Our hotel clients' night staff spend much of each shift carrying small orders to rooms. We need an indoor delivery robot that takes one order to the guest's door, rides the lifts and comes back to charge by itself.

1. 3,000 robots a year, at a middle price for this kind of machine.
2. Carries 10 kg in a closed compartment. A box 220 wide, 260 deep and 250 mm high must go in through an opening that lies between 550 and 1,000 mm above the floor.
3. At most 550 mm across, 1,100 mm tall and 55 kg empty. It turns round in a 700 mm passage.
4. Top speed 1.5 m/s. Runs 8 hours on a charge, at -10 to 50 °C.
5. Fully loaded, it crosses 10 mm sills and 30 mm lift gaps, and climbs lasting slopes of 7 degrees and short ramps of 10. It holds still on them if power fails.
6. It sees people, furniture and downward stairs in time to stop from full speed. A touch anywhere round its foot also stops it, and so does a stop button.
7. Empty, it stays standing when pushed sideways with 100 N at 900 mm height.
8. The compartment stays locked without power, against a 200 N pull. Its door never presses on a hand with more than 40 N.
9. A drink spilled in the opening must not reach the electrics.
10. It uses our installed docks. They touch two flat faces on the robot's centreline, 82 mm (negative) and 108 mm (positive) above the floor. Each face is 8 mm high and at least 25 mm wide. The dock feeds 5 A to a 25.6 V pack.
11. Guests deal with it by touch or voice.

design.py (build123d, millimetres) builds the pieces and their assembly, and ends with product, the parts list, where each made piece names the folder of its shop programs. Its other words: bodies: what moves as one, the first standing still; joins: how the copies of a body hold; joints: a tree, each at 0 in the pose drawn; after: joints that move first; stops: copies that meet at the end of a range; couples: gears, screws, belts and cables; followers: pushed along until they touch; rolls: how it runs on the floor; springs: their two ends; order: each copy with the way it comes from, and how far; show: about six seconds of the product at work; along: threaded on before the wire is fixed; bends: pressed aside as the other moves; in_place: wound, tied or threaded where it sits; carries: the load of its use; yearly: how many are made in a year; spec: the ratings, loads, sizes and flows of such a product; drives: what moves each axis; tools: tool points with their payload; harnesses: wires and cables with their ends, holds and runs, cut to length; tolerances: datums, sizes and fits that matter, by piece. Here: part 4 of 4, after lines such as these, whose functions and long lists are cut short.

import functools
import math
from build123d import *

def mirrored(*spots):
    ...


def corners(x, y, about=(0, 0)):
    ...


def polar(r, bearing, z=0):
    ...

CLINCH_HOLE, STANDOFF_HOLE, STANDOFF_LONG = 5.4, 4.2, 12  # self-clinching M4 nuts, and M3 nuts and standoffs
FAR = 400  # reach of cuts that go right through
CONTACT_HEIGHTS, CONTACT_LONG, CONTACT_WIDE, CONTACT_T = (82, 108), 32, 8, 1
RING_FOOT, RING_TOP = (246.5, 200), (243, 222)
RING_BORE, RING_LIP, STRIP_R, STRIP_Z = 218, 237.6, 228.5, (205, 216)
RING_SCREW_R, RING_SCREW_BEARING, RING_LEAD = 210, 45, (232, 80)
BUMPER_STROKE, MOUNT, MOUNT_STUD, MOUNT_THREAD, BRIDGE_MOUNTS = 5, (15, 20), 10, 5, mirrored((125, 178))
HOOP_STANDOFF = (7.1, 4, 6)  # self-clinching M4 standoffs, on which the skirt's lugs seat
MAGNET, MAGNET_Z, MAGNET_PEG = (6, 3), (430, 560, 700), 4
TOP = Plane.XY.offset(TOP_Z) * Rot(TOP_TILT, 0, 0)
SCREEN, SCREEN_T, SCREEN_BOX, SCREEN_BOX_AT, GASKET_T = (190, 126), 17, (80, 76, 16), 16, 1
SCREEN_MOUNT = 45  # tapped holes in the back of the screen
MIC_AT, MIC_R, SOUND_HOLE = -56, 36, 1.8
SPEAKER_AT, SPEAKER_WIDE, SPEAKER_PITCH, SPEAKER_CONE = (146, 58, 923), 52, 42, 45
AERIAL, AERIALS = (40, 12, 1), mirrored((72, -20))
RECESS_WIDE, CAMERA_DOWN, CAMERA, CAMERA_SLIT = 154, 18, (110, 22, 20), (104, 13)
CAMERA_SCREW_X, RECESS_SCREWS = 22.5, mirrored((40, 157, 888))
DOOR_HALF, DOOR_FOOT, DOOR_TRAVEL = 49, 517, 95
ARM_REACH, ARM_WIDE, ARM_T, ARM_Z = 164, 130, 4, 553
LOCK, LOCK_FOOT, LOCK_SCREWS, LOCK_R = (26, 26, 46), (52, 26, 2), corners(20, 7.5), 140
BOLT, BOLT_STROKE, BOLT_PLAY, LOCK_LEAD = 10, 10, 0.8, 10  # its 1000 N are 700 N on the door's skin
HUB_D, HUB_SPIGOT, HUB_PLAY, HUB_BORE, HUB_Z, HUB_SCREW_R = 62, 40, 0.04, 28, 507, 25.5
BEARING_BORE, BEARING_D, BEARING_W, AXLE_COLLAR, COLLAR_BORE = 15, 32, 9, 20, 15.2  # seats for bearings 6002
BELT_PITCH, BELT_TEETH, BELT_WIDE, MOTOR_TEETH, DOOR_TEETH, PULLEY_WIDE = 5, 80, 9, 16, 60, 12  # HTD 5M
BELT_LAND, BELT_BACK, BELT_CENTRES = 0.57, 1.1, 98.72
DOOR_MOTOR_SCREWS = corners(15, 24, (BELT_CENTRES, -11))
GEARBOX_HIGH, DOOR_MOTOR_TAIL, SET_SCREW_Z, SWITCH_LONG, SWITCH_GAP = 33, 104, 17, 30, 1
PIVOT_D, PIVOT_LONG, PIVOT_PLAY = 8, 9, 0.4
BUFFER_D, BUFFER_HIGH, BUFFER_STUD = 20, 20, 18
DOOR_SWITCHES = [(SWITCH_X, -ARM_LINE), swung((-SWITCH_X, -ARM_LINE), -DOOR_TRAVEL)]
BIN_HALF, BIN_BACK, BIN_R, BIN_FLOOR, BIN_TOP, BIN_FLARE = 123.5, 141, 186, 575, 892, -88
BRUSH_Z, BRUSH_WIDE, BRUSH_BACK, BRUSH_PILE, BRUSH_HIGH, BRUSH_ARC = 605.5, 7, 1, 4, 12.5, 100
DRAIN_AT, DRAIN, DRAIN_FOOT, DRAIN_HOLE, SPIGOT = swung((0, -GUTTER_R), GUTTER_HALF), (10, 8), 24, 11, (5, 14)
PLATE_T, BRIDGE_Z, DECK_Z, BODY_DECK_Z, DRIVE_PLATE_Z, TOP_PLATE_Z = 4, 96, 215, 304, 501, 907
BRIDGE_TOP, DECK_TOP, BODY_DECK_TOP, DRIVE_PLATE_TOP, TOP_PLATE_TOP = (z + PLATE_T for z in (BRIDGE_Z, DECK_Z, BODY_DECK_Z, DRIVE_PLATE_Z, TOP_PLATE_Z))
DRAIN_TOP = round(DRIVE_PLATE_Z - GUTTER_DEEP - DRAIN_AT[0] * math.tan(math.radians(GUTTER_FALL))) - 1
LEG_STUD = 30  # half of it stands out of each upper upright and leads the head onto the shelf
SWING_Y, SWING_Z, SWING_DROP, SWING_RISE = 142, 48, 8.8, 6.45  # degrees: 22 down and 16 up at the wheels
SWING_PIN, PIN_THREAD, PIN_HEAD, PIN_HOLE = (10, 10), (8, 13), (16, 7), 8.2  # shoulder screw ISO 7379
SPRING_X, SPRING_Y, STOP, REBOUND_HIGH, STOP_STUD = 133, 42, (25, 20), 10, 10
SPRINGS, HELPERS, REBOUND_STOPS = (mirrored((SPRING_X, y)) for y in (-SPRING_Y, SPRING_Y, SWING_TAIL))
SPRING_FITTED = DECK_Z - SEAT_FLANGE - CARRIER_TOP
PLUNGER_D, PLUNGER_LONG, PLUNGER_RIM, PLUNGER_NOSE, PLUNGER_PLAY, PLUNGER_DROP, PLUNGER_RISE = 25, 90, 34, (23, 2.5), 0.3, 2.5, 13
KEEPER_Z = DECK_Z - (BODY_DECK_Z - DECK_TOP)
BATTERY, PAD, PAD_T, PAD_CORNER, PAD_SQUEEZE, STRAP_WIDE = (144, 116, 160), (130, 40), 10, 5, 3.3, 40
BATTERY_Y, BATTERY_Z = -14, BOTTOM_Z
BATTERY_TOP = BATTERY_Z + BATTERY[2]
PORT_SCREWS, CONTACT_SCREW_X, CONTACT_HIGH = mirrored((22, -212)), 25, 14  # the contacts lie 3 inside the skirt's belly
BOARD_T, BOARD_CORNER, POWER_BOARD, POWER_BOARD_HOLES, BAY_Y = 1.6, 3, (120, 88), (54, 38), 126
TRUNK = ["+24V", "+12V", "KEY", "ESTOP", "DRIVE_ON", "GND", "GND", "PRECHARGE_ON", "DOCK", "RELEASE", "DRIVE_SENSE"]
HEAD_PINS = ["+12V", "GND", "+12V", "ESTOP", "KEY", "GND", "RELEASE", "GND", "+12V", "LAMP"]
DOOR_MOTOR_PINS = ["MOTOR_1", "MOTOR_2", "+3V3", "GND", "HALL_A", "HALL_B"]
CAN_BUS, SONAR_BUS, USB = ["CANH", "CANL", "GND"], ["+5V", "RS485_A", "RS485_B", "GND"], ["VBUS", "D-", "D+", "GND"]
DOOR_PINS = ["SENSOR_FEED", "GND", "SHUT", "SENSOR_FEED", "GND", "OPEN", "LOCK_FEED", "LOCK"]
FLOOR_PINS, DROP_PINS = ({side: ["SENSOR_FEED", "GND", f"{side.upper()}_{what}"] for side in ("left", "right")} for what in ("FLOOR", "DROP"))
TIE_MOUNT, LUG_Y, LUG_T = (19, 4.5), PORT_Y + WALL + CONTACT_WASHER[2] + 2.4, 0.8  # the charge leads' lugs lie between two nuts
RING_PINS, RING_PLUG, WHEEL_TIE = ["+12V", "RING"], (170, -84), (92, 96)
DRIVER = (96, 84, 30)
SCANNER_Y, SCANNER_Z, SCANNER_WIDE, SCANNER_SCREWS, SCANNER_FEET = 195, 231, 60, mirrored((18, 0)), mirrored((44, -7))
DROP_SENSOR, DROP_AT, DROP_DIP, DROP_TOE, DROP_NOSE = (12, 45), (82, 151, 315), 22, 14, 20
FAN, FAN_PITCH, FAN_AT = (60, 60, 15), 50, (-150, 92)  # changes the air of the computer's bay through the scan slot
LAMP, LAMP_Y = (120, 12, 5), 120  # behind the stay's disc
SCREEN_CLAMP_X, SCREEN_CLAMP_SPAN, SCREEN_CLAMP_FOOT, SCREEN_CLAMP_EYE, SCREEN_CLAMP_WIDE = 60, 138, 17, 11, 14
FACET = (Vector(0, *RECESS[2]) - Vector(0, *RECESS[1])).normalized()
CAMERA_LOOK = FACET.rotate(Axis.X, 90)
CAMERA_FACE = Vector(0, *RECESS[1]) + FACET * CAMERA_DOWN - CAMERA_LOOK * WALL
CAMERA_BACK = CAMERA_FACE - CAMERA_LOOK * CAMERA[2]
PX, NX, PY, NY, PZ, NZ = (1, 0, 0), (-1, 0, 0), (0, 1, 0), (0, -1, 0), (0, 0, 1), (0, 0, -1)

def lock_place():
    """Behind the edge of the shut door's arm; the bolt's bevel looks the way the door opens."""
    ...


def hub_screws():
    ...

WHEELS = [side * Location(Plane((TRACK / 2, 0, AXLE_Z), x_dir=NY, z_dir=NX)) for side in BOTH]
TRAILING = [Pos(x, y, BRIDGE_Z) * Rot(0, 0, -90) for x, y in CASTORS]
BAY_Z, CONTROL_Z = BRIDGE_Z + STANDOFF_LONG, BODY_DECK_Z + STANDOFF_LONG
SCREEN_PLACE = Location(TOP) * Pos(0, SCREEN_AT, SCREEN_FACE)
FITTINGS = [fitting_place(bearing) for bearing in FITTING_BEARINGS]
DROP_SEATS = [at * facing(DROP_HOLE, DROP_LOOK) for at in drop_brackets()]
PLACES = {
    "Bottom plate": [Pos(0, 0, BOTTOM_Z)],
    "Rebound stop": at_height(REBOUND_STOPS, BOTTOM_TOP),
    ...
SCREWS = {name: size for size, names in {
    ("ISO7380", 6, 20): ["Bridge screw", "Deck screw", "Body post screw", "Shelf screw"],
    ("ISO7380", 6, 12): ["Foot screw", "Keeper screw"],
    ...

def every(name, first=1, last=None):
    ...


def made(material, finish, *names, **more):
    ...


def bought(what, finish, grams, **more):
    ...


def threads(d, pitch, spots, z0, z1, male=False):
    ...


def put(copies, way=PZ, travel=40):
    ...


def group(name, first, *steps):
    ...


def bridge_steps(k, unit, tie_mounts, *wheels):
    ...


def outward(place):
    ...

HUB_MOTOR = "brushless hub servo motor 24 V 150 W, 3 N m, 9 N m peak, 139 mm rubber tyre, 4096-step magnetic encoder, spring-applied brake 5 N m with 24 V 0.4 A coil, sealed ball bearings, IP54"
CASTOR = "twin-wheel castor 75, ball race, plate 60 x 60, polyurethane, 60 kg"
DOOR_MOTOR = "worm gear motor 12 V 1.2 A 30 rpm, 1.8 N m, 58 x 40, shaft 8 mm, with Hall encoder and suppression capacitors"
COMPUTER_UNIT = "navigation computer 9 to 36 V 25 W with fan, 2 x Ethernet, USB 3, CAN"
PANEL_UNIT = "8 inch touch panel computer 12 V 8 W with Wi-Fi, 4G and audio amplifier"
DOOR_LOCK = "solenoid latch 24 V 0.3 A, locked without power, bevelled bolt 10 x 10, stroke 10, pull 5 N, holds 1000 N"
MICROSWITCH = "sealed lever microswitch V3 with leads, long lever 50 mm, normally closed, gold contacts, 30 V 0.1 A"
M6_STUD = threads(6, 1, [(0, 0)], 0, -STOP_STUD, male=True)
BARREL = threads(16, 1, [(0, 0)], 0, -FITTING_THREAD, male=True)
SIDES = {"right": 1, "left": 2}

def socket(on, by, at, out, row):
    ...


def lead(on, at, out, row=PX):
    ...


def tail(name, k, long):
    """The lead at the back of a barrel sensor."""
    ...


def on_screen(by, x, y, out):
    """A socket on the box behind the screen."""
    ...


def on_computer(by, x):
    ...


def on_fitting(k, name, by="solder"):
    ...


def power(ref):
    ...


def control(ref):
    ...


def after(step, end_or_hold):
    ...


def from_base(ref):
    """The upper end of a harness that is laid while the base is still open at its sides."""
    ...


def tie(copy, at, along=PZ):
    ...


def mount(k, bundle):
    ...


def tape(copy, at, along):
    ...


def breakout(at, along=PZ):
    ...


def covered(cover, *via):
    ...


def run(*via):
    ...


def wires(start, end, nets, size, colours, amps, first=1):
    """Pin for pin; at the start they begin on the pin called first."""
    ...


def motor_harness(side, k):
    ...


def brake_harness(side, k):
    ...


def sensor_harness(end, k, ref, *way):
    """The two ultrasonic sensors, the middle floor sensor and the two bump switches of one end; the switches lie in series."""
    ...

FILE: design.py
def shoulder_harness(side, k, ref, *way):
    s = 3 - 2 * k
    return {"name": f"{side.title()} floor sensor", "after": "@deck",
            "ends": {"board": {**from_base(ref), "keyed": "label"}, "sensor": tail("Floor sensor", 5 - k, SWITCH_LONG)},
            "holds": {"tie": tie(f"Bridge post-{k + 1}", (s * 126, -108, 152))},
            "runs": [covered("sleeve", "sensor", 147, (s * 156, -168, 96), (s * 142, -155, 112), (s * 127, -120, 130), "tie", *way, "board")],
            "wires": wires("board", "sensor", FLOOR_PINS[side], "AWG28", "brown blue black", 0.02)}


def ring_plug(side, out):
    return {"by": "JST SM 2", "at": [side * RING_PLUG[0], RING_PLUG[1], DECK_TOP + 6], "out": [out, 0, 0], "row": list(PY)}


def ring_lead(side, k, long, *way):
    turn = RING_LEAD[1] + 180 * (k - 1)
    return {"name": f"{side.title()} ring lead", "after": f"LED strip-{k}",
            "ends": {"strip": lead(f"LED strip-{k}", polar(STRIP_R + 0.4, turn, 210), polar(1, turn, 1), polar(1, turn + 90)),
                     "plug": {**ring_plug(3 - 2 * k, 3 - 2 * k), "mates": f"Light ring.{side}", "after": "@body deck", "fitted_in_place": True}},
            "runs": [run("strip", long, polar(RING_LEAD[0], turn, RING_TOP[1] - 1), *way, "plug")],
            "wires": wires("plug", "strip", RING_PINS, "AWG24", "red black", 0.35)}


# Supply rails
#   25.6 V from the pack, 30 A; the dock feeds it 5 A through a 7.5 A fuse and an ideal diode, so the contacts are dead off the dock, and a flat or switched-off robot charges
#   VDRIVE behind a 20 A fuse and two relays in series, each of which breaks 30 A at 30 V DC: wheel driver, 12.5 A at full power and 30 at its limit;
#     a third relay switches the precharge resistor, and a diode returns the braking current to the pack
#   BRAKE behind the 5 A fuse and one of 2 A: two coils, 0.4 A each to lift, then pulsed at half
#   +24V behind the 5 A fuse and the main switch, which the power button turns on: navigation computer 1 A, door lock 0.3 A (LOCK_FEED, behind a 1 A fuse), and the 12 V converter
#   +12V, 3 A: screen 0.7 A, light ring 0.7 A, scanner 0.25 A, bin lamp 0.13 A, bay fan 0.13 A, the sensors' feed and the stop circuit
#   SENSOR_FEED, 12 V behind a resettable fuse of 0.35 A: door switches, floor and drop sensors, 0.14 A
#   ESTOP, 12 V behind the emergency stop: the three relay coils, the gate of the brakes, and the door motor, 0.3 A (0.7 A at its limit)
#   +5V, 0.5 A: ultrasonic sensors;  +3V3, 0.8 A: controller, bus drivers, door encoder
# Drives and sensors
#   hub motors and their encoders: wheel driver, by the motor harnesses; it takes its orders over CAN
#   wheel brakes: J5 and J6 of the power board; their springs apply them on a stop, on switching off and on any loss of power;
#     the release button lifts them for pushing while it is held, with the robot on or off
#   door motor and its encoder: bridge U7 and J8 of the control board;  door switches, and the lock, which is shut without power: J9
#   emergency stop: by the head harness and the trunk; it cuts wheels and door and drops the brakes without the controller, which reads it, and reads VDRIVE for a welded relay
#     its two contacts are linked in series at the button, and the link is not drawn
#   ultrasonic sensors (RS485), middle floor sensors and bump switches: J5 and J6;  outer floor sensors: J15 and J16;  drop sensors: J17
#   scanner: J7 and Ethernet;  depth camera: USB
#   light ring: J10;  buttons, lamp and screen: J11;  bay fan: J13;  the pack's charge, current and temperature: CAN on J14
HARNESSES = [
    {"name": "Battery", "after": "@battery",
     "ends": {"pack": lead("Battery-1", (-38, BATTERY_Y - 38, BATTERY_TOP), PZ), "board": {**power("J1"), "keyed": "female plug"}},
     "runs": [run("pack", 115, (-38, -72, 205), "board")],
     "wires": wires("board", "pack", ["GND", "BAT"], "AWG12 silicone", "black red", 16)},
    {"name": "Battery bus", "after": "@battery",
     "ends": {"board": from_base("J14"), "pack": socket("Battery-1", "JST PH 3", (-BATTERY[0] / 2, BATTERY_Y - 38, BATTERY_TOP - 20), NX, PY)},
     "runs": [covered("twisted", "board", 285, (-50, -15, 356), (-92, -52, 306), (-95, -52, 217), "pack")],
     "wires": wires("board", "pack", CAN_BUS, "AWG26", "yellow green black", 0.05)},
    {"name": "Driver supply", "after": "@deck",
     "ends": {"board": {**power("J2"), "keyed": "male plug"}, "driver": socket("Wheel driver-1", "XT60", (42.5, BAY_Y - 28, BAY_Z + DRIVER[2]), PZ, PY)},
     "holds": {"front": mount(3, 9), "rear": mount(4, 9)},
     "runs": [covered("braid", "board", 110, (42, -84, 192), "front", 92, "rear", 95, (44, 88, 192), "driver")],
     "wires": wires("board", "driver", ["GND", "VDRIVE"], "AWG12 silicone", "black red", 12.5)},
    *[harness(side, k) for side, k in SIDES.items() for harness in (motor_harness, brake_harness)],
    {"name": "Charge", "after": "Contact nut-1",
     "ends": {"board": after("Port screw-1", power("J3")),
              "minus": socket("Contact screw-1", "ring M3", (-CONTACT_SCREW_X, LUG_Y, CONTACT_HEIGHTS[0]), PZ, PY),
              "plus": socket("Contact screw-4", "ring M3", (CONTACT_SCREW_X, LUG_Y, CONTACT_HEIGHTS[1]), NX, PY)},
     "holds": {"fork": breakout((-30, -197, 110), PY)},
     "runs": [covered("sleeve", "fork", 125, (-34, -176, 122), (-36, -140, 152), "board"), run("minus", 37, "fork"), run("plus", 60, (-14, -217, 110), "fork")],
     "wires": [["CHARGE", "board.1", "plus.1", "AWG18 silicone red", 5], ["GND", "board.2", "minus.1", "AWG18 silicone black", 5]]},
    {"name": "Trunk", "after": "@deck",
     "ends": {"power": power("J4"), "control": from_base("J1")},
     "runs": [covered("braid", "power", 355, (78, -82, 172), (95, -45, 217), (95, -45, 306), (76, -25, 368), "control")],
     "wires": wires("power", "control", TRUNK, "AWG20", "red orange white yellow green black black blue grey violet brown", (1.3, 3, 0.01, 0.18, 0.01, 2, 2, 0.01, 0.01, 0.01, 0.01))},
    sensor_harness("FRONT", 1, "J5", 430, (-20, -160, 200), (-86, -76, 190), (-92, -42, 217), (-92, -42, 306), (-70, -22, 356)),
    sensor_harness("REAR", 2, "J6", 295, (4, 160, 198), (-6, 112, 217), (-6, 112, 306), (-18, 92, 352)),
    shoulder_harness("right", 1, "J16", 318, (112, -70, 196), (102, -49, 217), (102, -49, 306), (94, 0, 338)),
    shoulder_harness("left", 2, "J15", 308, (-112, -70, 196), (-100, -41, 217), (-99, -40, 306), (-84, 5, 338)),
    {"name": "Drop sensors", "after": "Control board-1",
     "ends": {"board": control("J17"), **{side: tail("Drop sensor", 3 - k, DROP_SENSOR[1]) for side, k in SIDES.items()}},
     "holds": {"fork": breakout((15, 72, 362), NY)},
     "runs": [covered("sleeve", "right", 90, (50, 96, 358), "fork"), covered("sleeve", "left", 115, (-45, 98, 362), "fork"), covered("sleeve", "fork", 40, "board")],
     "wires": [wire for side, k in SIDES.items() for wire in wires("board", side, DROP_PINS[side], "AWG26", "brown blue black", 0.03, 3 * k - 2)]},
    {"name": "Wheel bus", "after": "@deck",
     "ends": {"board": from_base("J4"), "driver": socket("Wheel driver-1", "JST PH 3", (-42.5, BAY_Y - 28, BAY_Z + DRIVER[2]), PZ, PY)},
     "runs": [covered("twisted", "board", 265, (-8, 88, 345), (-4, 102, 306), (-4, 102, 217), "driver")],
     "wires": wires("board", "driver", CAN_BUS, "AWG26", "yellow green black", 0.05)},
    {"name": "Bay fan", "after": "Control board-1",
     "ends": {"board": control("J13"), "fan": lead("Bay fan-1", (FAN_AT[0] + 14, FAN_AT[1] - FAN[1] / 2, BODY_DECK_TOP + 10), NY)},
     "runs": [covered("twisted", "board", 130, (-85, 66, 348), (-120, 46, 326), "fan")],
     "wires": wires("board", "fan", ["+12V", "GND"], "AWG24", "red black", 0.13)},
    {"name": "Computer supply", "after": "Control board-1",
     "ends": {"board": control("J2"), "computer": on_computer("JST VH 2", 18)},
     "runs": [run("board", 100, (18, -22, 350), "computer")],
     "wires": wires("board", "computer", ["+24V", "GND"], "AWG20", "red black", 1)},
    {"name": "Computer bus", "after": "Control board-1",
     "ends": {"board": control("J3"), "computer": on_computer("JST PH 3", -14)},
     "runs": [covered("twisted", "board", 95, (-14, -22, 343), "computer")],
     "wires": wires("board", "computer", CAN_BUS, "AWG26", "yellow green black", 0.05)},
    {"name": "Scanner supply", "after": "@body deck",
     "ends": {"board": control("J7"), "scanner": lead("Laser scanner-1", (16, SCANNER_Y - SCANNER_WIDE / 2, SCANNER_Z + 9), NY)},
     "runs": [covered("sleeve", "board", 195, (8, 88, 346), (4, 102, 306), (10, 112, 250), "scanner")],
     "wires": wires("board", "scanner", ["+12V", "GND"], "AWG24", "brown blue", 0.25)},
    {"name": "Scanner data", "after": "@body deck",
     "ends": {"scanner": lead("Laser scanner-1", (4, SCANNER_Y - SCANNER_WIDE / 2, SCANNER_Z + 9), NY), "computer": on_computer("RJ45", 55)},
     "holds": {"tie": mount(7, 4)},
     "runs": [run("scanner", 265, (4, 118, 250), (4, 112, 306), (35, 116, 338), (76, 88, 322), "tie", 105, "computer")],
     "cables": [{"kind": "Cat6", "d": 3.8, "from": "scanner", "to": "computer"}]},
    ring_lead("right", 1, 90, (218, -50, 229)),
    ring_lead("left", 2, 168, (-221, 32, 229), (-212, -45, 227)),
    {"name": "Light ring", "after": "@body deck",
     "ends": {"board": control("J10"), **{side: {**ring_plug(3 - 2 * k, 2 * k - 3), "mates": f"{side.title()} ring lead.plug"} for side, k in SIDES.items()}},
     "holds": {"right tie": mount(6, 3), "left tie": mount(5, 3), "tape": tape("Scanner deck-1", (0, RING_PLUG[1], DECK_TOP + 1.5), NX), "fork": breakout((-98, -52, 270))},
     "runs": [run("right", 42, "right tie", 120, "tape", 130, "fork"), run("left", 42, "left tie", 72, "fork"),
              covered("sleeve", "fork", 190, (-100, -49, 306), (-96, -20, 345), (-74, 35, 350), "board")],
     "wires": [wire for side, k in SIDES.items() for wire in wires("board", side, RING_PINS, "AWG24", "red black", 0.35, 2 * k - 1)]},
    {"name": "Door motor", "after": "@door unit",
     "ends": {"board": control("J8"), "motor": lead("Door motor-1", (BELT_CENTRES, -DOOR_MOTOR_TAIL, DRIVE_PLATE_Z - GEARBOX_HIGH / 2), NY)},
     "holds": {"tie": tie("Lower upright-2", (122, -90, 425)), "foot": tie("Lower upright-2", (122, -90, 365))},
     "runs": [covered("sleeve", "motor", 90, (106, -122, 468), "tie", 62, "foot", 150, (112, -45, 350), (72, 10, 352), "board")],
     "wires": wires("board", "motor", DOOR_MOTOR_PINS, "AWG24", "red white blue black yellow green", (0.7, 0.7, 0.02, 0.02, 0.01, 0.01))},
    {"name": "Door switches", "after": "@door unit",
     "ends": {"board": {**control("J9"), "fitted_in_place": True}, **{end: lead(f"Door switch-{k + 1}", (*DOOR_SWITCHES[k], DOOR_FOOT - SWITCH_GAP - SWITCH_LONG), NZ) for k, end in enumerate(("shut", "open"))},
              "lock": {**lead("Door lock-1", lock_place().position, NZ), "pitch": 1.6}},
     "holds": {"tie": tie("Lower upright-1", (-122.5, -90, 415)), "foot": tie("Lower upright-1", (-122.5, -90, 365)), "front": mount(8, 3), "side": mount(9, 3)},
     "runs": [covered("sleeve", "shut", 105, (32, -152, 468), "front", 170, (-66, -138, 484), (-110, -114, 470), "tie"), covered("sleeve", "open", 120, (-150, 40, 468), "side", 125, (-121, -74, 470), "tie"),
              covered("sleeve", "lock", 125, (-100, -104, 462), "tie"), covered("sleeve", "tie", 52, "foot", 148, (-105, -50, 358), (-70, 5, 350), "board")],
     "wires": wires("board", "shut", DOOR_PINS[:3], "AWG24", "brown blue black", 0.01) + wires("board", "open", DOOR_PINS[3:6], "AWG24", "brown blue black", 0.01, 4)
     + wires("board", "lock", DOOR_PINS[6:], "AWG24", "red white", 0.3, 7)},
    {"name": "Head", "after": "Panel nut-4",
     "ends": {"board": after("@head", control("J11")), "screen": on_screen("JST XH 2", SCREEN_BOX[0] / 2, 15, PX),
              "stop": on_fitting(1, "Emergency stop"), "key": on_fitting(2, "Power switch"), "release": on_fitting(3, "Release button"),
              "lamp": lead("Bin lamp-1", (52, LAMP_Y + LAMP[1] / 2, TOP_PLATE_Z - 2), PY)},
     "holds": {"foot": after("@head", tie("Lower upright-4", (81, 85, 420))), "plate": after("@head", mount(10, 6)), "low": after("@roof", tie("Upper upright-2", (71, 160, 620))),
               "middle": after("@roof", tie("Upper upright-2", (71, 160, 730))), "high": after("@roof", tie("Upper upright-2", (72, 160, 850))), "fork": breakout((30, 162, 775), NX)},
     "runs": [covered("braid", "board", 115, "foot", 105, "plate", 170, (58, 160, 503), (60, 163, 565), "low", 112, "middle", 122, "high"),
              run("middle", 70, "fork"), run("fork", 46, "stop"), run("fork", 70, "key"), run("fork", 95, "release"),
              run("high", 120, (63, 155, 907), (60, 135, 928), "screen"), run("high", 83, (58, 152, 896), "lamp")],
     "wires": [wire for k, (end, colours, amps) in enumerate([("screen", "red black", 0.7), ("stop", "orange yellow", 0.9), ("key", "white black", 0.01),
                                                              ("release", "green black", 0.01), ("lamp", "red blue", 0.13)])
               for wire in wires("board", end, HEAD_PINS[2 * k:2 * k + 2], "AWG24", colours, amps, 2 * k + 1)]},
    {"name": "Screen data", "after": "Screen screw-1",
     "ends": {"screen": on_screen("RJ45", -SCREEN_BOX[0] / 2, -24, NX), "computer": after("@head", on_computer("RJ45", -58))},
     "holds": {**{name: after("@roof", tie("Upper upright-1", (-72.5, 156, z))) for name, z in (("high", 820), ("middle", 710), ("low", 600))},
               "foot": after("@head", tie("Lower upright-3", (-82.5, 81, 415))), "plate": after("@head", mount(11, 4))},
     "runs": [run("screen", 205, (-86, 108, 930), (-66, 148, 924), (-62, 158, 895), "high", 111, "middle", 111, "low", 145, (-62, 162, 565), (-62, 162, 508),
                  "plate", 110, "foot", 195, (-60, 0, 385), (-58, -25, 340), "computer")],
     "cables": [{"kind": "Cat6", "d": 3.8, "from": "screen", "to": "computer"}]},
    {"name": "Camera", "after": "@roof",
     "ends": {"camera": lead("Depth camera-1", (CAMERA_FACE + CAMERA_BACK) / 2 + FACET * CAMERA[1] / 2 + (-20, 0, 0), FACET), "computer": after("@head", on_computer("USB-A", -36))},
     "holds": {"high": tie("Upper upright-1", (-72.5, 164, 750)), "low": tie("Upper upright-1", (-72.5, 164, 615)), "foot": after("@head", tie("Lower upright-3", (-82.5, 90, 425))),
               "plate": after("@head", mount(12, 4))},
     "runs": [run("camera", 180, (-24, 163, 875), (-60, 164, 815), "high", 137, "low", 165, (-52, 166, 565), (-40, 162, 508), "plate", 105, "foot", 210, (-40, 20, 385), (-36, -22, 338), "computer")],
     "cables": [{"kind": "USB cable", "d": 4, "from": "camera", "to": "computer", "amps": 0.5}]},
    {"name": "Service port", "after": "Panel nut-4",
     "ends": {"port": on_fitting(0, "Service socket", "lead"), "screen": on_screen("JST PH 4", 24, SCREEN_BOX[1] / 2, PY)},
     "runs": [covered("twisted", "port", 160, (34, 156, 830), (26, 151.5, 885), (24, 151, 915), "screen")],
     "wires": wires("screen", "port", USB, "AWG28", "red white green black", 0.5)},
    {"name": "Microphones", "after": "Speaker screw-1",
     "ends": {"array": socket("Microphone array-1", "JST PH 4", (PLACES["Microphone array"][0] * Pos(0, MIC_R + 1, -5.2)).position, Plane(TOP).y_dir, PX),
              "screen": on_screen("JST PH 4", 0, -SCREEN_BOX[1] / 2, NY)},
     "runs": [covered("twisted", "array", 85, (0, 25, 917), "screen")],
     "wires": wires("screen", "array", USB, "AWG28", "red white green black", 0.1)},
    *[harness for side, k, s in (("Left", 1, -1), ("Right", 2, 1)) for harness in (
        {"name": f"{side} speaker", "after": "Speaker screw-1",
         "ends": {"speaker": socket(f"Speaker-{k}", "solder", Vector(s * SPEAKER_AT[0], *SPEAKER_AT[1:]) + (-s * 13, -7.5, -10.5), (-s * 0.87, -0.5, 0), (0.5, -s * 0.87, 0)),
                  "screen": on_screen("JST PH 2", s * 30, -SCREEN_BOX[1] / 2, NY)},
         "runs": [covered("twisted", "screen", 120, (s * 80, 44, 916), "speaker")],
         "wires": wires("screen", "speaker", [f"{side} audio +", f"{side} audio -"], "AWG26", "red black", 0.6)},
        {"name": f"{side} aerial", "after": "Speaker screw-1",
         "ends": {"aerial": lead(f"Aerial-{k}", (PLACES["Aerial"][k - 1] * Pos(0, 0, -AERIAL[2])).position, (-s * 0.7, 0.4, -0.6)),
                  "screen": {**on_screen("U.FL", s * 11, -SCREEN_BOX[1] / 2, NY), "row": list(outward(SCREEN_PLACE)), "exit": [s, 0, 0]}},
         "runs": [run("aerial", 120, (s * 30, 22, 915), "screen")],
         "cables": [{"kind": "coax", "d": 1.13, "from": "aerial", "to": "screen"}]})],
]

product = {
    "name": "Hotel delivery robot",
    "yearly": 3000,
    "pieces": {
        **made("PC-ABS", "white plastic", "Skirt half", "Front shell", "Rear shell", "Scanner cover"),
        **made("PC-ABS", "#3c3c42 plastic", "Top cap", "Camera recess"),
        **made("ABS", "#3c3c42 plastic", "Side strip"),
        **made("ABS", "#dcdcd8 plastic", "Shield", "Shield hatch", "Bin", "Gutter"),
        **made("PC", "#1c0f33 plastic", "Door"),
        **made("PC", "#50dcf0 plastic", "Light ring half"),  # a light-diffusing grade
        **made("PC-ABS V0", "light grey plastic", "Port block"),
        **made("mild steel S235", "zinc steel", "Bottom plate", "Castor bridge", "Scanner deck", "Swing frame", "Door arm", "Seam link"),
        **made("steel DC01", "zinc steel", "Battery tray", "Battery strap", "Scanner bracket", "Side rail", "Rail angle", "Screen clamp", "Camera bracket", "Drop sensor bracket"),
        **made("aluminium 5052-H32", "aluminium", "Body deck", "Drive plate", "Bin shelf", "Top plate", "Bumper hoop", "Door stay"),
        **made("aluminium 6061-T6", "aluminium", "Bridge post", "Body post", "Shelf post", "Spring seat", "Axle clamp", "Door hub", "Axle collar", "Bearing spacer"),
        **made("aluminium 6061-T6", "aluminium", "Spring post", folder="body_post"),
        **made("aluminium 6063-T6", "aluminium", "Lower upright", "Upper upright"),
        **made("stainless steel 303", "stainless steel", "Door axle"),
        **made("acetal (POM)", "white plastic", "Spring plunger"),
        **made("spring steel", "blackened steel", "Suspension spring"),
        **made("foam", "black foam", "Battery pad", "Screen gasket"),
        **made("brass C260", "nickel", "Charging contact"),
        **made("FR4", "green", "Power board", "Control board"),
        "Hub motor stator": bought(HUB_MOTOR, "steel", 1500, material="steel"),
        "Wheel brake": bought(HUB_MOTOR, "steel", 600, material="steel"),
        "Hub motor rotor": bought(HUB_MOTOR, "black paint", 1300, material="aluminium"),
        "Tyre": bought(HUB_MOTOR, "black rubber", 250, material="rubber"),
        "Swing bush": bought("flanged plain bush 10 x 12 x 7, flange 18, plastic", "dark grey plastic", 0.6, material="filled pa6 with solid lubricant"),
        "Swing pin": bought("shoulder screw 10 x 10, M8, ISO 7379, 12.9", "blackened steel", 21, material="alloy steel 12.9", threads=threads(8, 1.25, [(0, 0)], -2.8, -PIN_THREAD[1], male=True)),
        **{name: bought(f"rubber buffer {STOP[0]} x {high} M6, stud 10 mm", "black rubber", grams, material="rubber", threads=M6_STUD)
           for name, high, grams in [("Bump stop", STOP[1], 22), ("Rebound stop", REBOUND_HIGH, 15)]},
        "Skid": bought("nylon glide 20 x 8, M6 stud 10 mm, 100 kg", "black plastic", 6, material="pa6", threads=M6_STUD),
        "Bumper mount": bought("rubber buffer mount 15 x 20 M4, stud 10 mm and tapped hole, 45 Shore A, 3.3 N/mm sideways", "black rubber", 8, material="rubber",
                               threads=threads(4, 0.7, [(0, 0)], 0, -MOUNT_STUD, male=True) + threads(4, 0.7, [(0, 0)], MOUNT[1], MOUNT[1] - MOUNT_THREAD)),
        "Bump switch": bought(MICROSWITCH, "black plastic", 7, material="pbt"),
        "Bump switch lever": bought(MICROSWITCH, "stainless steel", 1, material="stainless steel 304"),
        "Drop sensor": bought("time-of-flight distance switch M12 x 1, 2 m, 10 ms, laser class 1, NPN, 10 to 30 V 30 mA", "nickel", 22, threads=threads(12, 1, [(0, 0)], 0, -DROP_SENSOR[1], male=True)),
        "Door lock": bought(DOOR_LOCK, "zinc steel", 125, material="steel"),
        "Lock bolt": bought(DOOR_LOCK, "nickel", 24, material="steel"),
        "Sill brush": bought(f"self-adhesive brush strip {BRUSH_WIDE} x {BRUSH_HIGH}, soft bristles, 330 long", "dark grey plastic", 6, material="nylon bristles"),
        "Drain tube": bought(f"rigid PVC tube 10 x 1, {DRAIN_TOP - DRAIN_FOOT} long", "light grey plastic", 18, material="pvc"),
        "Keeper washer": bought("large or penny washer ISO7093 M6, 18 x 1.6, zinc steel", "zinc steel", 2.8, material="mild steel"),
        "Floor sensor": bought("diffuse photoelectric switch M8 x 1, 60 mm, NPN, 10 to 30 V 15 mA", "nickel", 9, threads=threads(8, 1, [(0, 0)], 0, -SWITCH_LONG, male=True)),
        "Contact sleeve": bought("brass round spacer M3 x 3, plain, outside 5", "nickel", 0.3, material="brass"),
        "Bay fan": bought("axial fan 60 x 60 x 15, 12 V 1.5 W, 28 m3/h", "black plastic", 41),
        "Speaker mesh": bought("water-repellent acoustic mesh 43 on a self-adhesive foam ring", "black foam", 0.2, material="foam"),
        "Castor mount": bought(CASTOR, "zinc steel", 150, material="steel"),
        "Castor hood": bought(CASTOR, "black plastic", 55, material="pa6"),
        "Castor wheel pair": bought(CASTOR, "dark grey plastic", 110, material="pa6"),
        "Battery": bought("LiFePO4 battery pack 25.6 V 20 Ah with 30 A protection board that blocks charging below freezing, thermistor and charge gauge on CAN", "#1f6fd0 plastic", 5000),
        "Wheel driver": bought("two-channel hub servo driver 24 V, 2 x 15 A, CANopen", "black paint", 380),
        "Navigation computer": bought(COMPUTER_UNIT, "dark grey paint", 950),
        "Computer fan": bought(COMPUTER_UNIT, "black plastic", 41),
        "Laser scanner": bought("laser scanner 270 degrees, 0.02 to 10 m, 25 ms, 12 V 3 W, Ethernet", "black plastic", 190, threads=threads(3, 0.5, SCANNER_SCREWS, 0, 6)),
        "Ultrasonic sensor": bought("ultrasonic sensor 12 mm, sealed, 5 V 10 mA, RS485", "dark grey plastic", 8),
        "LED strip": bought("self-adhesive COB LED strip 12 V 4 W, blue, 480 chips a metre, 0.7 m", "white plastic", 18, flexible=True),
        "Grommet": bought("rubber grommet for a 30 mm hole, 30 x 24, 4 mm panel", "black rubber", 4.7, material="rubber", flexible=True),
        "Edge guard": bought("clip-on edge guard, PVC on a steel core, for 4 mm sheet, 126 long", "black plastic", 6, material="pvc"),
        "Pivot sleeve": bought(f"round spacer M4 x {PIVOT_LONG}, bore 4.3, outside 8, nylon", "white plastic", 0.4, material="pa6"),
        "Pivot washer": bought("large or penny washer ISO7093 M4, 12 x 1, nylon", "white plastic", 0.1, material="pa6"),
        "Tie mount": bought("self-adhesive cable tie mount 19 x 19", "white plastic", 0.9, material="pa6"),
        "Door motor": bought(DOOR_MOTOR, "zinc alloy", 400, material="zinc alloy", threads=threads(4, 0.7, [(x - BELT_CENTRES, y) for x, y in DOOR_MOTOR_SCREWS], 0, -6)),
        "Door motor shaft": bought(DOOR_MOTOR, "steel", 22, material="steel"),
        "Motor pulley": bought("timing pulley HTD 5M, 16 teeth, 9 mm belt, bore 8, on a friction torque limiter set to 1.0 N m", "aluminium", 45, material="aluminium 6061",
                               threads=[{"male": False, "d": 4, "pitch": 0.7, "from": [-4, 0, SET_SCREW_Z], "to": [-10, 0, SET_SCREW_Z]}]),
        "Door pulley": bought("timing pulley HTD 5M, 60 teeth, 9 mm belt, bore 40, 4 x M4", "aluminium", 175, material="aluminium 6061", threads=threads(4, 0.7, hub_screws(), PULLEY_WIDE, 0)),  # stock, bored and tapped by its supplier
        "Door belt": bought(f"timing belt HTD 5M, {BELT_WIDE} wide, endless, {BELT_PITCH * BELT_TEETH} long", "black rubber", 13, material="rubber", flexible=True),
        "Bearing inner ring": {"bought": "BEARING 6002"},
        "Bearing outer ring": {"bought": "BEARING 6002"},
        "Door buffer": bought("rubber buffer mount 20 x 20 M6, stud 18 mm and tapped hole", "black rubber", 20, material="rubber", threads=threads(6, 1, [(0, 0)], 0, -BUFFER_STUD, male=True)),
        "Door switch": bought("inductive proximity switch M8 x 1, 2.5 mm, NPN, 10 to 30 V 10 mA", "nickel", 9, threads=threads(8, 1, [(0, 0)], 0, -SWITCH_LONG, male=True)),
        "Bin lamp": bought("self-adhesive LED bar 12 V 1.5 W", "white plastic", 10),
        "Touchscreen": bought(PANEL_UNIT, "#9dbdf0 plastic", 150),
        "Screen computer": bought(PANEL_UNIT, "dark grey paint", 520, threads=threads(3, 0.5, corners(SCREEN_CLAMP_X, SCREEN_MOUNT), -SCREEN_T, 6 - SCREEN_T)),
        "Microphone array": bought("seven-microphone array, USB 5 V 0.5 W, with adhesive gasket", "#1d5c36 plastic", 24),
        "Speaker": bought("full-range loudspeaker 52 x 18, 8 ohm, 3 W, waterproof cone, with front gasket", "black paint", 55),
        "Aerial": bought("self-adhesive flexible aerial, Wi-Fi and 4G, with U.FL lead", "black plastic", 1),
        "Depth camera": bought("depth camera 110 x 22 x 20, USB 3, 5 V 2.5 W", "black plastic", 80, threads=threads(3, 0.5, mirrored((CAMERA_SCREW_X, 0)), -CAMERA[2], 6 - CAMERA[2])),
        "Emergency stop": bought("emergency stop button 16 mm, low 29 mm head, twist release, 2 NC, 24 V 3 A", "red plastic", 14, threads=BARREL),
        "Power switch": bought("panel push button 16 mm, latching, flush, 24 V 3 A", "stainless steel", 15, threads=BARREL),
        "Release button": bought("panel push button 16 mm, momentary, flush, 24 V 3 A", "stainless steel", 15, threads=BARREL),
        "Service socket": bought("USB-C panel socket 16 mm with lead, 5 V 0.5 A", "stainless steel", 12, threads=BARREL),
        "Panel nut": bought("panel nut M16 x 1, 18 across flats", "nickel", 2.4, material="brass", threads=threads(16, 1, [(0, 0)], 0, 3)),
        **{name: {"bought": f"{standard} {'' if standard == 'TAPPING' else 'M'}{d}x{long}"} for name, (standard, d, long) in SCREWS.items()},
        "Set screw": {"bought": "ISO4026 M4x5"},
        "Contact nut": {"bought": "ISO4032 M3"},
        **dict.fromkeys(("Switch nut", "Floor sensor nut"), {"bought": "ISO4035 M8x1"}),
        "Drop sensor nut": {"bought": "ISO4035 M12x1"},
        **dict.fromkeys(("Contact washer", "Bump switch washer"), {"bought": "ISO7089 M3"}),
        "Bump switch nut": {"bought": "ISO10511 M3"},
        "Hoop standoff": {"bought": f"STANDOFF M4x{HOOP_STANDOFF[2]}"},
        "Leg stud": {"bought": f"ISO4026 M5x{LEG_STUD}"},
        "Leg nut": {"bought": "ISO7040 M5"},
        "Swing nut": {"bought": "ISO7040 M8"},
        **{name: {"bought": "CLINCH M4"} for name in ("Clinch nut", "Strap nut", "Rail nut", "Angle nut", "Pivot nut", "Door lock nut", "Port nut")},
        "Stay nut": {"bought": "CLINCH M3"},
        "Castor nut": {"bought": "ISO7040 M5"},
        "Buffer nut": {"bought": "ISO7040 M6"},
        "Bin washer": {"bought": "NYLON M4"},
        "Strip magnet": {"bought": "MAGNET {}x{}".format(*MAGNET)},
        "Standoff": {"bought": f"STANDOFF M3x{STANDOFF_LONG}"},
    },
    "bodies": {
        "frame": ["Bottom plate-1"],
        "swing frame": [copy for name in ("Swing frame", "Swing bush", "Bump stop", "Axle clamp", "Clamp screw", "Hub motor stator", "Wheel brake") for copy in every(name)],
        **{f"{side} wheel": [f"Hub motor rotor-{k}", f"Tyre-{k}"] for side, k in SIDES.items()},
        **{f"castor {k}": [copy] for k, copy in enumerate(every("Castor hood"), 1)},
        **{f"castor wheels {k}": [copy] for k, copy in enumerate(every("Castor wheel pair"), 1)},
        "door": ["Door-1", "Door arm-1", "Door hub-1", "Door pulley-1", *every("Bearing outer ring"), *every("Hub screw"), *every("Door screw"),
                 "Door stay-1", *every("Stay nut"), *every("Stay screw")],
        "door motor shaft": ["Door motor shaft-1", "Motor pulley-1", "Set screw-1"],
        "lock bolt": ["Lock bolt-1"],
        **{f"plunger {k}": [copy] for k, copy in enumerate(every("Spring plunger"), 1)},
    },
    "joins": [
        *[[copy, "Swing frame-1", "press"] for copy in every("Swing bush")],
        *[[copy, "Bumper hoop-1", "press"] for copy in every("Hoop standoff")],
        *[[copy, ("Castor bridge-1", "Castor bridge-2", "Body deck-1")[min(k // 4, 2)], "press"] for k, copy in enumerate(every("Standoff"))],
        *[[copy, ("Body deck-1", "Bin shelf-1")[k // 14], "press"] for k, copy in enumerate(every("Clinch nut"))],
        *[[copy, ("Scanner deck-1", "Body deck-1")[k // 3], "snap"] for k, copy in enumerate(every("Grommet"))],
        *[[copy, f"Port block-{k // 2 + 1}", "glue"] for k, copy in enumerate(every("Ultrasonic sensor"))],
        ["Bearing outer ring-1", "Door hub-1", "press"],
        *[[copy, "Door axle-1", "press"] for copy in every("Bearing inner ring")],
        *[[copy, f"{sheet}-{k // 4 + 1}", "press"] for name, sheet in [("Strap nut", "Battery strap"), ("Rail nut", "Side rail"), ("Angle nut", "Rail angle"),
                                                                     ("Pivot nut", "Top plate"), ("Stay nut", "Door stay"), ("Door lock nut", "Drive plate"), ("Port nut", "Bumper hoop")]
          for k, copy in enumerate(every(name))],
        *[[copy, f"{to}-{k // 3 + 1}", how] for k, copy in enumerate(every("Strip magnet")) for to, how in (("Side strip", "glue"), ("Side rail", "magnet"))],
        ["Edge guard-1", "Drive plate-1", "clamp"],
        *[[f"LED strip-{k}", f"Light ring half-{k}", "glue"] for k in (1, 2)],
        *[[copy, "Top cap-1", "glue"] for copy in ("Camera recess-1", "Screen gasket-1", "Microphone array-1", *every("Aerial"), *every("Speaker mesh"))],
        *[[copy, plate, "glue"] for copy, plate in zip(every("Tie mount"), 2 * ["Castor bridge-2"] + 4 * ["Scanner deck-1"] + ["Body deck-1"] + 5 * ["Drive plate-1"] + 2 * ["Castor bridge-1"])],
        ["Touchscreen-1", "Screen gasket-1", "glue"],  # the gasket is double-sided foam tape; the glass is also bonded to its computer, and the clamps hold both
        ["Shield hatch-1", "Shield-1", "glue"], ["Bin lamp-1", "Top plate-1", "glue"], ["Battery pad-1", "Battery strap-1", "glue"],
        ["Sill brush-1", "Bin-1", "glue"], ["Drain tube-1", "Gutter-1", "glue"],
    ],
    "joints": [
        {"name": "suspension", "type": "hinge", "on": "frame", "moves": "swing frame", "at": [0, SWING_Y, SWING_Z], "axis": NX,
         "range": [-SWING_DROP, SWING_RISE]},  # the wheels drop only where the floor falls away under them
        *[{"name": f"plunger {k}", "type": "slide", "on": "frame", "moves": f"plunger {k}", "at": [x, y, KEEPER_Z], "axis": PZ, "range": [-PLUNGER_DROP, PLUNGER_RISE]}
          for k, (x, y) in enumerate(HELPERS, 1)],
        *[{"name": f"{side} wheel", "type": "hinge", "on": "swing frame", "moves": f"{side} wheel", "at": WHEELS[k - 1].position, "axis": NX} for side, k in SIDES.items()],
        *[{"name": f"castor swivel {k}", "type": "hinge", "on": "frame", "moves": f"castor {k}", "at": at.position, "axis": PZ} for k, at in enumerate(TRAILING, 1)],
        *[{"name": f"castor wheel {k}", "type": "hinge", "on": f"castor {k}", "moves": f"castor wheels {k}", "at": at.position, "axis": NX} for k, at in enumerate(PLACES["Castor wheel pair"], 1)],
        {"name": "door", "type": "hinge", "on": "frame", "moves": "door", "at": [0, 0, HUB_Z], "axis": NZ, "range": [0, DOOR_TRAVEL], "after": {"lock": BOLT_STROKE}},
        {"name": "lock", "type": "slide", "on": "frame", "moves": "lock bolt", "at": (lock_place() * Pos(0, 0, LOCK[2])).position, "axis": NZ, "range": [0, BOLT_STROKE]},
        {"name": "door motor", "type": "hinge", "on": "frame", "moves": "door motor shaft", "at": [BELT_CENTRES, 0, DRIVE_PLATE_Z], "axis": NZ},
    ],

    "stops": [
        {"joint": "door", "at": 0, "between": ["Door arm-1", "Door buffer-1"]},
        {"joint": "door", "at": DOOR_TRAVEL, "between": ["Door arm-1", "Door buffer-2"]},
        {"joint": "suspension", "at": -SWING_DROP, "between": ["Swing frame-1", "Rebound stop-1"]},
        {"joint": "suspension", "at": SWING_RISE, "between": ["Bump stop-1", "Spring post-1"]},
        *[{"joint": f"plunger {k}", "at": -PLUNGER_DROP, "between": [f"Spring plunger-{k}", f"Keeper washer-{k}"]} for k in (1, 2)],
        *[{"joint": "lock", "at": end, "between": ["Lock bolt-1", "Door lock-1"]} for end in (0, BOLT_STROKE)],
    ],
    "followers": [{"joint": f"plunger {k}", "between": [f"Spring plunger-{k}", "Swing frame-1"], "toward": -1} for k in (1, 2)],
    "bends": [["Sill brush-1", "Door-1"]],
    "couples": [{"follows": "door motor", "drive": "door", "between": ["Motor pulley-1", "Door pulley-1"], "belt": "Door belt-1"}],
    "springs": [{"copy": copy, "from": ["frame", at.position + (0, 0, SPRING_FITTED)], "to": [body, at.position]}
                for copy, at, body in zip(every("Suspension spring"), PLACES["Suspension spring"], ("swing frame", "swing frame", "plunger 1", "plunger 2"))],
    "rolls": {"along": PY, "wheels": [[f"{side} wheel", f"Tyre-{k}"] for side, k in SIDES.items()]
              + [[f"castor wheel {k}", copy] for k, copy in enumerate(every("Castor wheel pair"), 1)]},
    "drives": [
        *[{"joint": f"{side} wheel", "by": [f"Hub motor stator-{k}", f"Hub motor rotor-{k}"], "rated": 3, "peak": 9, "speed": 1240, "brake": True} for side, k in SIDES.items()],
        {"joint": "door", "by": ["Door motor-1", "Door motor shaft-1"], "rated": 3.4, "peak": 3.4, "speed": 38},  # at the bridge's 0.7 A: 17 N at the door's edge, 74 N on the motor's shaft
        {"joint": "lock", "by": ["Door lock-1", "Lock bolt-1"], "rated": 5, "peak": 5, "speed": 100},
    ],
    "tools": [{"on": "Bin-1", "at": [0, 0, BIN_FLOOR], "payload_kg": 10}],
    "carries": [{"on": ["Bin-1"], "newtons": 100}],
    "spec": {"size": [500, 500, 970], "grams": 47000, "volts": 25.6, "watts": 60, "run_hours": 8, "celsius": [-10, 50]},
    "tolerances": {
        "Door hub": {"general": "ISO 2768-mK", "features": [{"at": [0, 0, z], "size": "JS7", "ra": 1.6} for z in (BEARING_W / 2, ARM_Z + ARM_T - HUB_Z - BEARING_W / 2)]},
    },
    "harnesses": HARNESSES,
    "order": [
        {"put": ["Bottom plate-1"]},
        put("Rebound stop"), put("Floor sensor"), put(every("Floor sensor nut", 1, 4), NZ, 20), put(every("Floor sensor nut", 5)), put("Skid", NZ, 20),
        group("wheel unit", "Swing frame-1", put(["Swing bush-1"], PX), put(["Swing bush-2"], NX), put("Bump stop"),
              *[put([f"{name}-{k}" for name in ("Hub motor stator", "Wheel brake", "Hub motor rotor", "Tyre")], NZ, 90) for k in (1, 2)], put("Axle clamp", NZ), put("Clamp screw", NZ)),
        bridge_steps(1, "Power board", every("Tie mount", 13, 14)),
        bridge_steps(2, "Wheel driver", every("Tie mount", 1, 2), put(["@wheel unit"], NY, 80),
                     *[step for k, out, inward in ((1, PX, NX), (2, NX, PX)) for step in (put([f"Swing pin-{k}"], inward), put([f"Swing nut-{k}"], out))]),
        put(["@bridge 1"], PZ, 120), put(["@bridge 2"], PZ, 120), put("Foot screw"),
        group("front ports", "Port block-1", put(every("Ultrasonic sensor", 1, 2), PY), put("Contact sleeve", NY), put("Charging contact", NY), put("Contact screw", NY),
              put("Contact washer", PY), put(every("Contact nut", 1, 4), PY), put(every("Contact nut", 5), PY)),
        group("rear ports", "Port block-2", put(every("Ultrasonic sensor", 3, 4), NY)),
        group("hoop", "Bumper hoop-1", put("Hoop standoff"), put("Port nut", NZ)), put(["@hoop"], PZ, 120), put("Hoop screw"),
        put(["@front ports"], NY), put(["@rear ports"], PY), put("Port screw"), put(every("Suspension spring", 1, 2)),
        group("deck", "Scanner deck-1", put(every("Grommet", 1, 3)), put("Body post"), put(every("Body post screw", 1, 6), NZ),
              put("Spring seat", NZ), put("Spring post", NZ), put(every("Deck screw", 7)), put(every("Tie mount", 3, 4), NZ), put(every("Tie mount", 5, 6)),
              *[put(copies, NZ, 140) for copies in (every("Suspension spring", 3), "Spring plunger", "Keeper washer", "Keeper screw")]),
        put(["@deck"], PZ, 230), put(every("Deck screw", 1, 6)),
        group("strap", "Battery strap-1", put("Strap nut"), put("Battery pad", NZ, 180)),
        group("battery", "Battery tray-1", put("Battery"), put(["@strap"], PZ, 180), put("Strap screw", NZ)), put(["@battery"], NZ, 200), put("Tray screw", NZ, 20),
        group("skirt", "Skirt half-1", put("Seam link"), put(every("Seam screw", 1, 2), NZ)),
        put(["@skirt"], NY, 280), put(["Skirt half-2"], PY, 260), put("Skirt screw", NZ, 110), put(every("Seam screw", 3), NZ),
        *[step for k in (1, 2) for step in (group(f"ring {k}", f"Light ring half-{k}", put([f"LED strip-{k}"], NZ)), put([f"@ring {k}"]))], put("Ring screw"),
        group("scanner", "Scanner bracket-1", put("Laser scanner"), put("Scanner screw", NZ)), put(["@scanner"]), put("Scanner bracket screw"),
        put("Scanner cover", PZ, 100), put("Cover screw", PZ, 100),
        *[group(f"drop sensor {k}", f"Drop sensor bracket-{k}", put([f"Drop sensor-{k}"], outward(at)), put([f"Drop sensor nut-{2 * k - 1}"], outward(at)), put([f"Drop sensor nut-{2 * k}"], -outward(at)))
          for k, at in enumerate(DROP_SEATS, 1)],
        group("body deck", "Body deck-1", put(every("Clinch nut", 1, 14), NZ), put(every("Standoff", 9), NZ), put(every("Grommet", 4, 6)), put(["Tie mount-7"]),
              put(["@drop sensor 1"]), put(["@drop sensor 2"]), put("Drop bracket screw"), put("Lower upright"), put(every("Upright screw", 1, 4), NZ),
              put(["Navigation computer-1", "Computer fan-1"]), put("Computer screw"), put("Bay fan"), put("Fan screw"), put("Control board"), put(every("Board screw", 9))),
        put(["@body deck"]), put(every("Body post screw", 7, 12)),
        group("door hub", "Door hub-1", put(["Bearing inner ring-1", "Bearing outer ring-1"], NZ), put("Bearing spacer", PZ, 60),
              put(["Bearing inner ring-2", "Bearing outer ring-2"]), put("Door pulley", NZ)),
        group("door arm", "Door arm-1", put(["@door hub"], NZ), put("Hub screw", PZ, 60)),
        *[group(f"angle {k}", f"Rail angle-{k}", put(every("Angle nut", 4 * k - 3, 4 * k)[::2], inward), put(every("Angle nut", 4 * k - 3, 4 * k)[1::2], NZ)) for k, inward in ((1, NX), (2, PX))],
        group("door unit", "Drive plate-1", put("Door lock nut", NZ), put(["@angle 1"], NZ), put(["@angle 2"], NZ), put(every("Rail screw", 1, 4)), put(every("Tie mount", 8, 12), NZ), put("Edge guard", PY, 60),
              put("Door axle"), put("Shelf post"), put(every("Shelf screw", 1, 4), NZ),
              put(["Door motor-1", "Door motor shaft-1"], NZ), put("Motor screw, thread lock"), put("Motor pulley"), put("Set screw", NX, 15),
              put("Door switch", NZ), put(every("Switch nut", 1, 2), NZ), put(every("Switch nut", 3, 4)), put("Door buffer"), put("Buffer nut", NZ),
              put(["Door lock-1", "Lock bolt-1"]), put("Door lock screw", PZ, 60), put("Gutter", NZ), put("Gutter screw"),
              put(["@door arm"], PZ, 70), {"put": ["Door belt-1"], "in_place": "wound"}, put("Axle collar")),  # the belt is slipped over the arm and the pulleys with the motor slid in
        put(["@door unit"], PZ, 300), put(every("Upright screw", 5, 8), PZ, 25), put("Drain tube", NZ, DRAIN_TOP),
        *[group(f"rail {k}", f"Side rail-{k}", put(every("Rail nut", 4 * k - 3, 4 * k), inward)) for k, inward in ((1, NX), (2, PX))],
        put(["@rail 1"], PX), put(["@rail 2"], NX), put(every("Rail screw", 5, 8)),
        group("shelf", "Bin shelf-1", put(every("Clinch nut", 15), NZ)), put(["@shelf"], PZ, 200), put(every("Shelf screw", 5, 8)),
        group("stay", "Door stay-1", put("Stay nut")), group("door", "Door-1", put(["@stay"]), put("Stay screw", NZ)),
        put("Bin", PZ, 200), put("Bin washer", PZ, FAR), put("Bin screw", PZ, FAR), put("Sill brush", NY, 80), put(["@door"], NY, 230), put("Door screw", NY),
        group("roof", "Top plate-1", put("Pivot nut"), put("Bin lamp", NZ), put("Upper upright", NZ), put(every("Upright screw", 9)), put("Leg stud", NZ)),
        group("screen", ["Screen computer-1", "Touchscreen-1"], put("Screen clamp", NZ), put("Panel screw", -outward(SCREEN_PLACE))),
        group("camera", "Camera bracket-1", put("Depth camera", CAMERA_LOOK), put("Camera screw", -CAMERA_LOOK), put("Camera recess", PY), put("Recess screw", NY)),
        group("head", "Top cap-1", put("Screen gasket", NZ), put(["@screen"], NZ, 70), put("Screen screw", NZ),
              put("Microphone array", NZ), put("Aerial", NZ), put("Speaker mesh", NZ), put("Speaker", NZ), put("Speaker screw", NZ), {"put": ["@camera"], "path": [[0, -8, 0], [0, 0, -230]]},
              *[step for k, name in enumerate(("Service socket", "Emergency stop", "Power switch", "Release button"))
                for step in (put(name, outward(FITTINGS[k])), put([f"Panel nut-{k + 1}"], -outward(FITTINGS[k])))],
              {"put": ["@roof"], "path": [[0, 0, -4], [0, -30, 0], [0, 0, -200]]}, put("Cap screw", NZ, 200)),
        put(["@head"], PZ, FAR), put("Leg nut", NZ, 100),
        group("pivot", "Pivot screw-1", put("Pivot washer"), put("Pivot sleeve")),
        {"put": ["@pivot"], "path": [[0, 0, -150], [0, -300, 0]]},  # through the bin's mouth, with the door swung open
        group("front", "Shield-1", put("Shield hatch", NY), put("Front shell", NY, 260), put("Shield screw", PY)),
        put(["@front"], NY, 260), put("Rear shell", PY, 260),
        *[step for k, out, inward in ((1, PX, NX), (2, NX, PX)) for step in (
            put(every("Shell screw", 4 * k - 3, 4 * k) + every("Lower shell screw", 2 * k - 1, 2 * k), out),
            group(f"strip {k}", f"Side strip-{k}", put(every("Strip magnet", 3 * k - 2, 3 * k), inward)), put([f"@strip {k}"], out))],
    ],
    "show": [
        {"light": True, "seconds": 0.3},
        {"move": {"roll": -80, **{f"castor swivel {k}": 180 for k in range(1, 5)}}, "seconds": 0.6},
        {"move": {"roll": -500}, "seconds": 1.2},
        {"move": {"lock": BOLT_STROKE}, "seconds": 0.2},
        {"move": {"door": DOOR_TRAVEL}, "seconds": 2.5},
        {"move": {"door": 0}, "seconds": 2.5},
        {"move": {"lock": 0}, "seconds": 0.2},
        {"move": {"roll": -420, **{f"castor swivel {k}": 0 for k in range(1, 5)}}, "seconds": 0.6},
        {"move": {"roll": 0}, "seconds": 1.2},
    ],
}
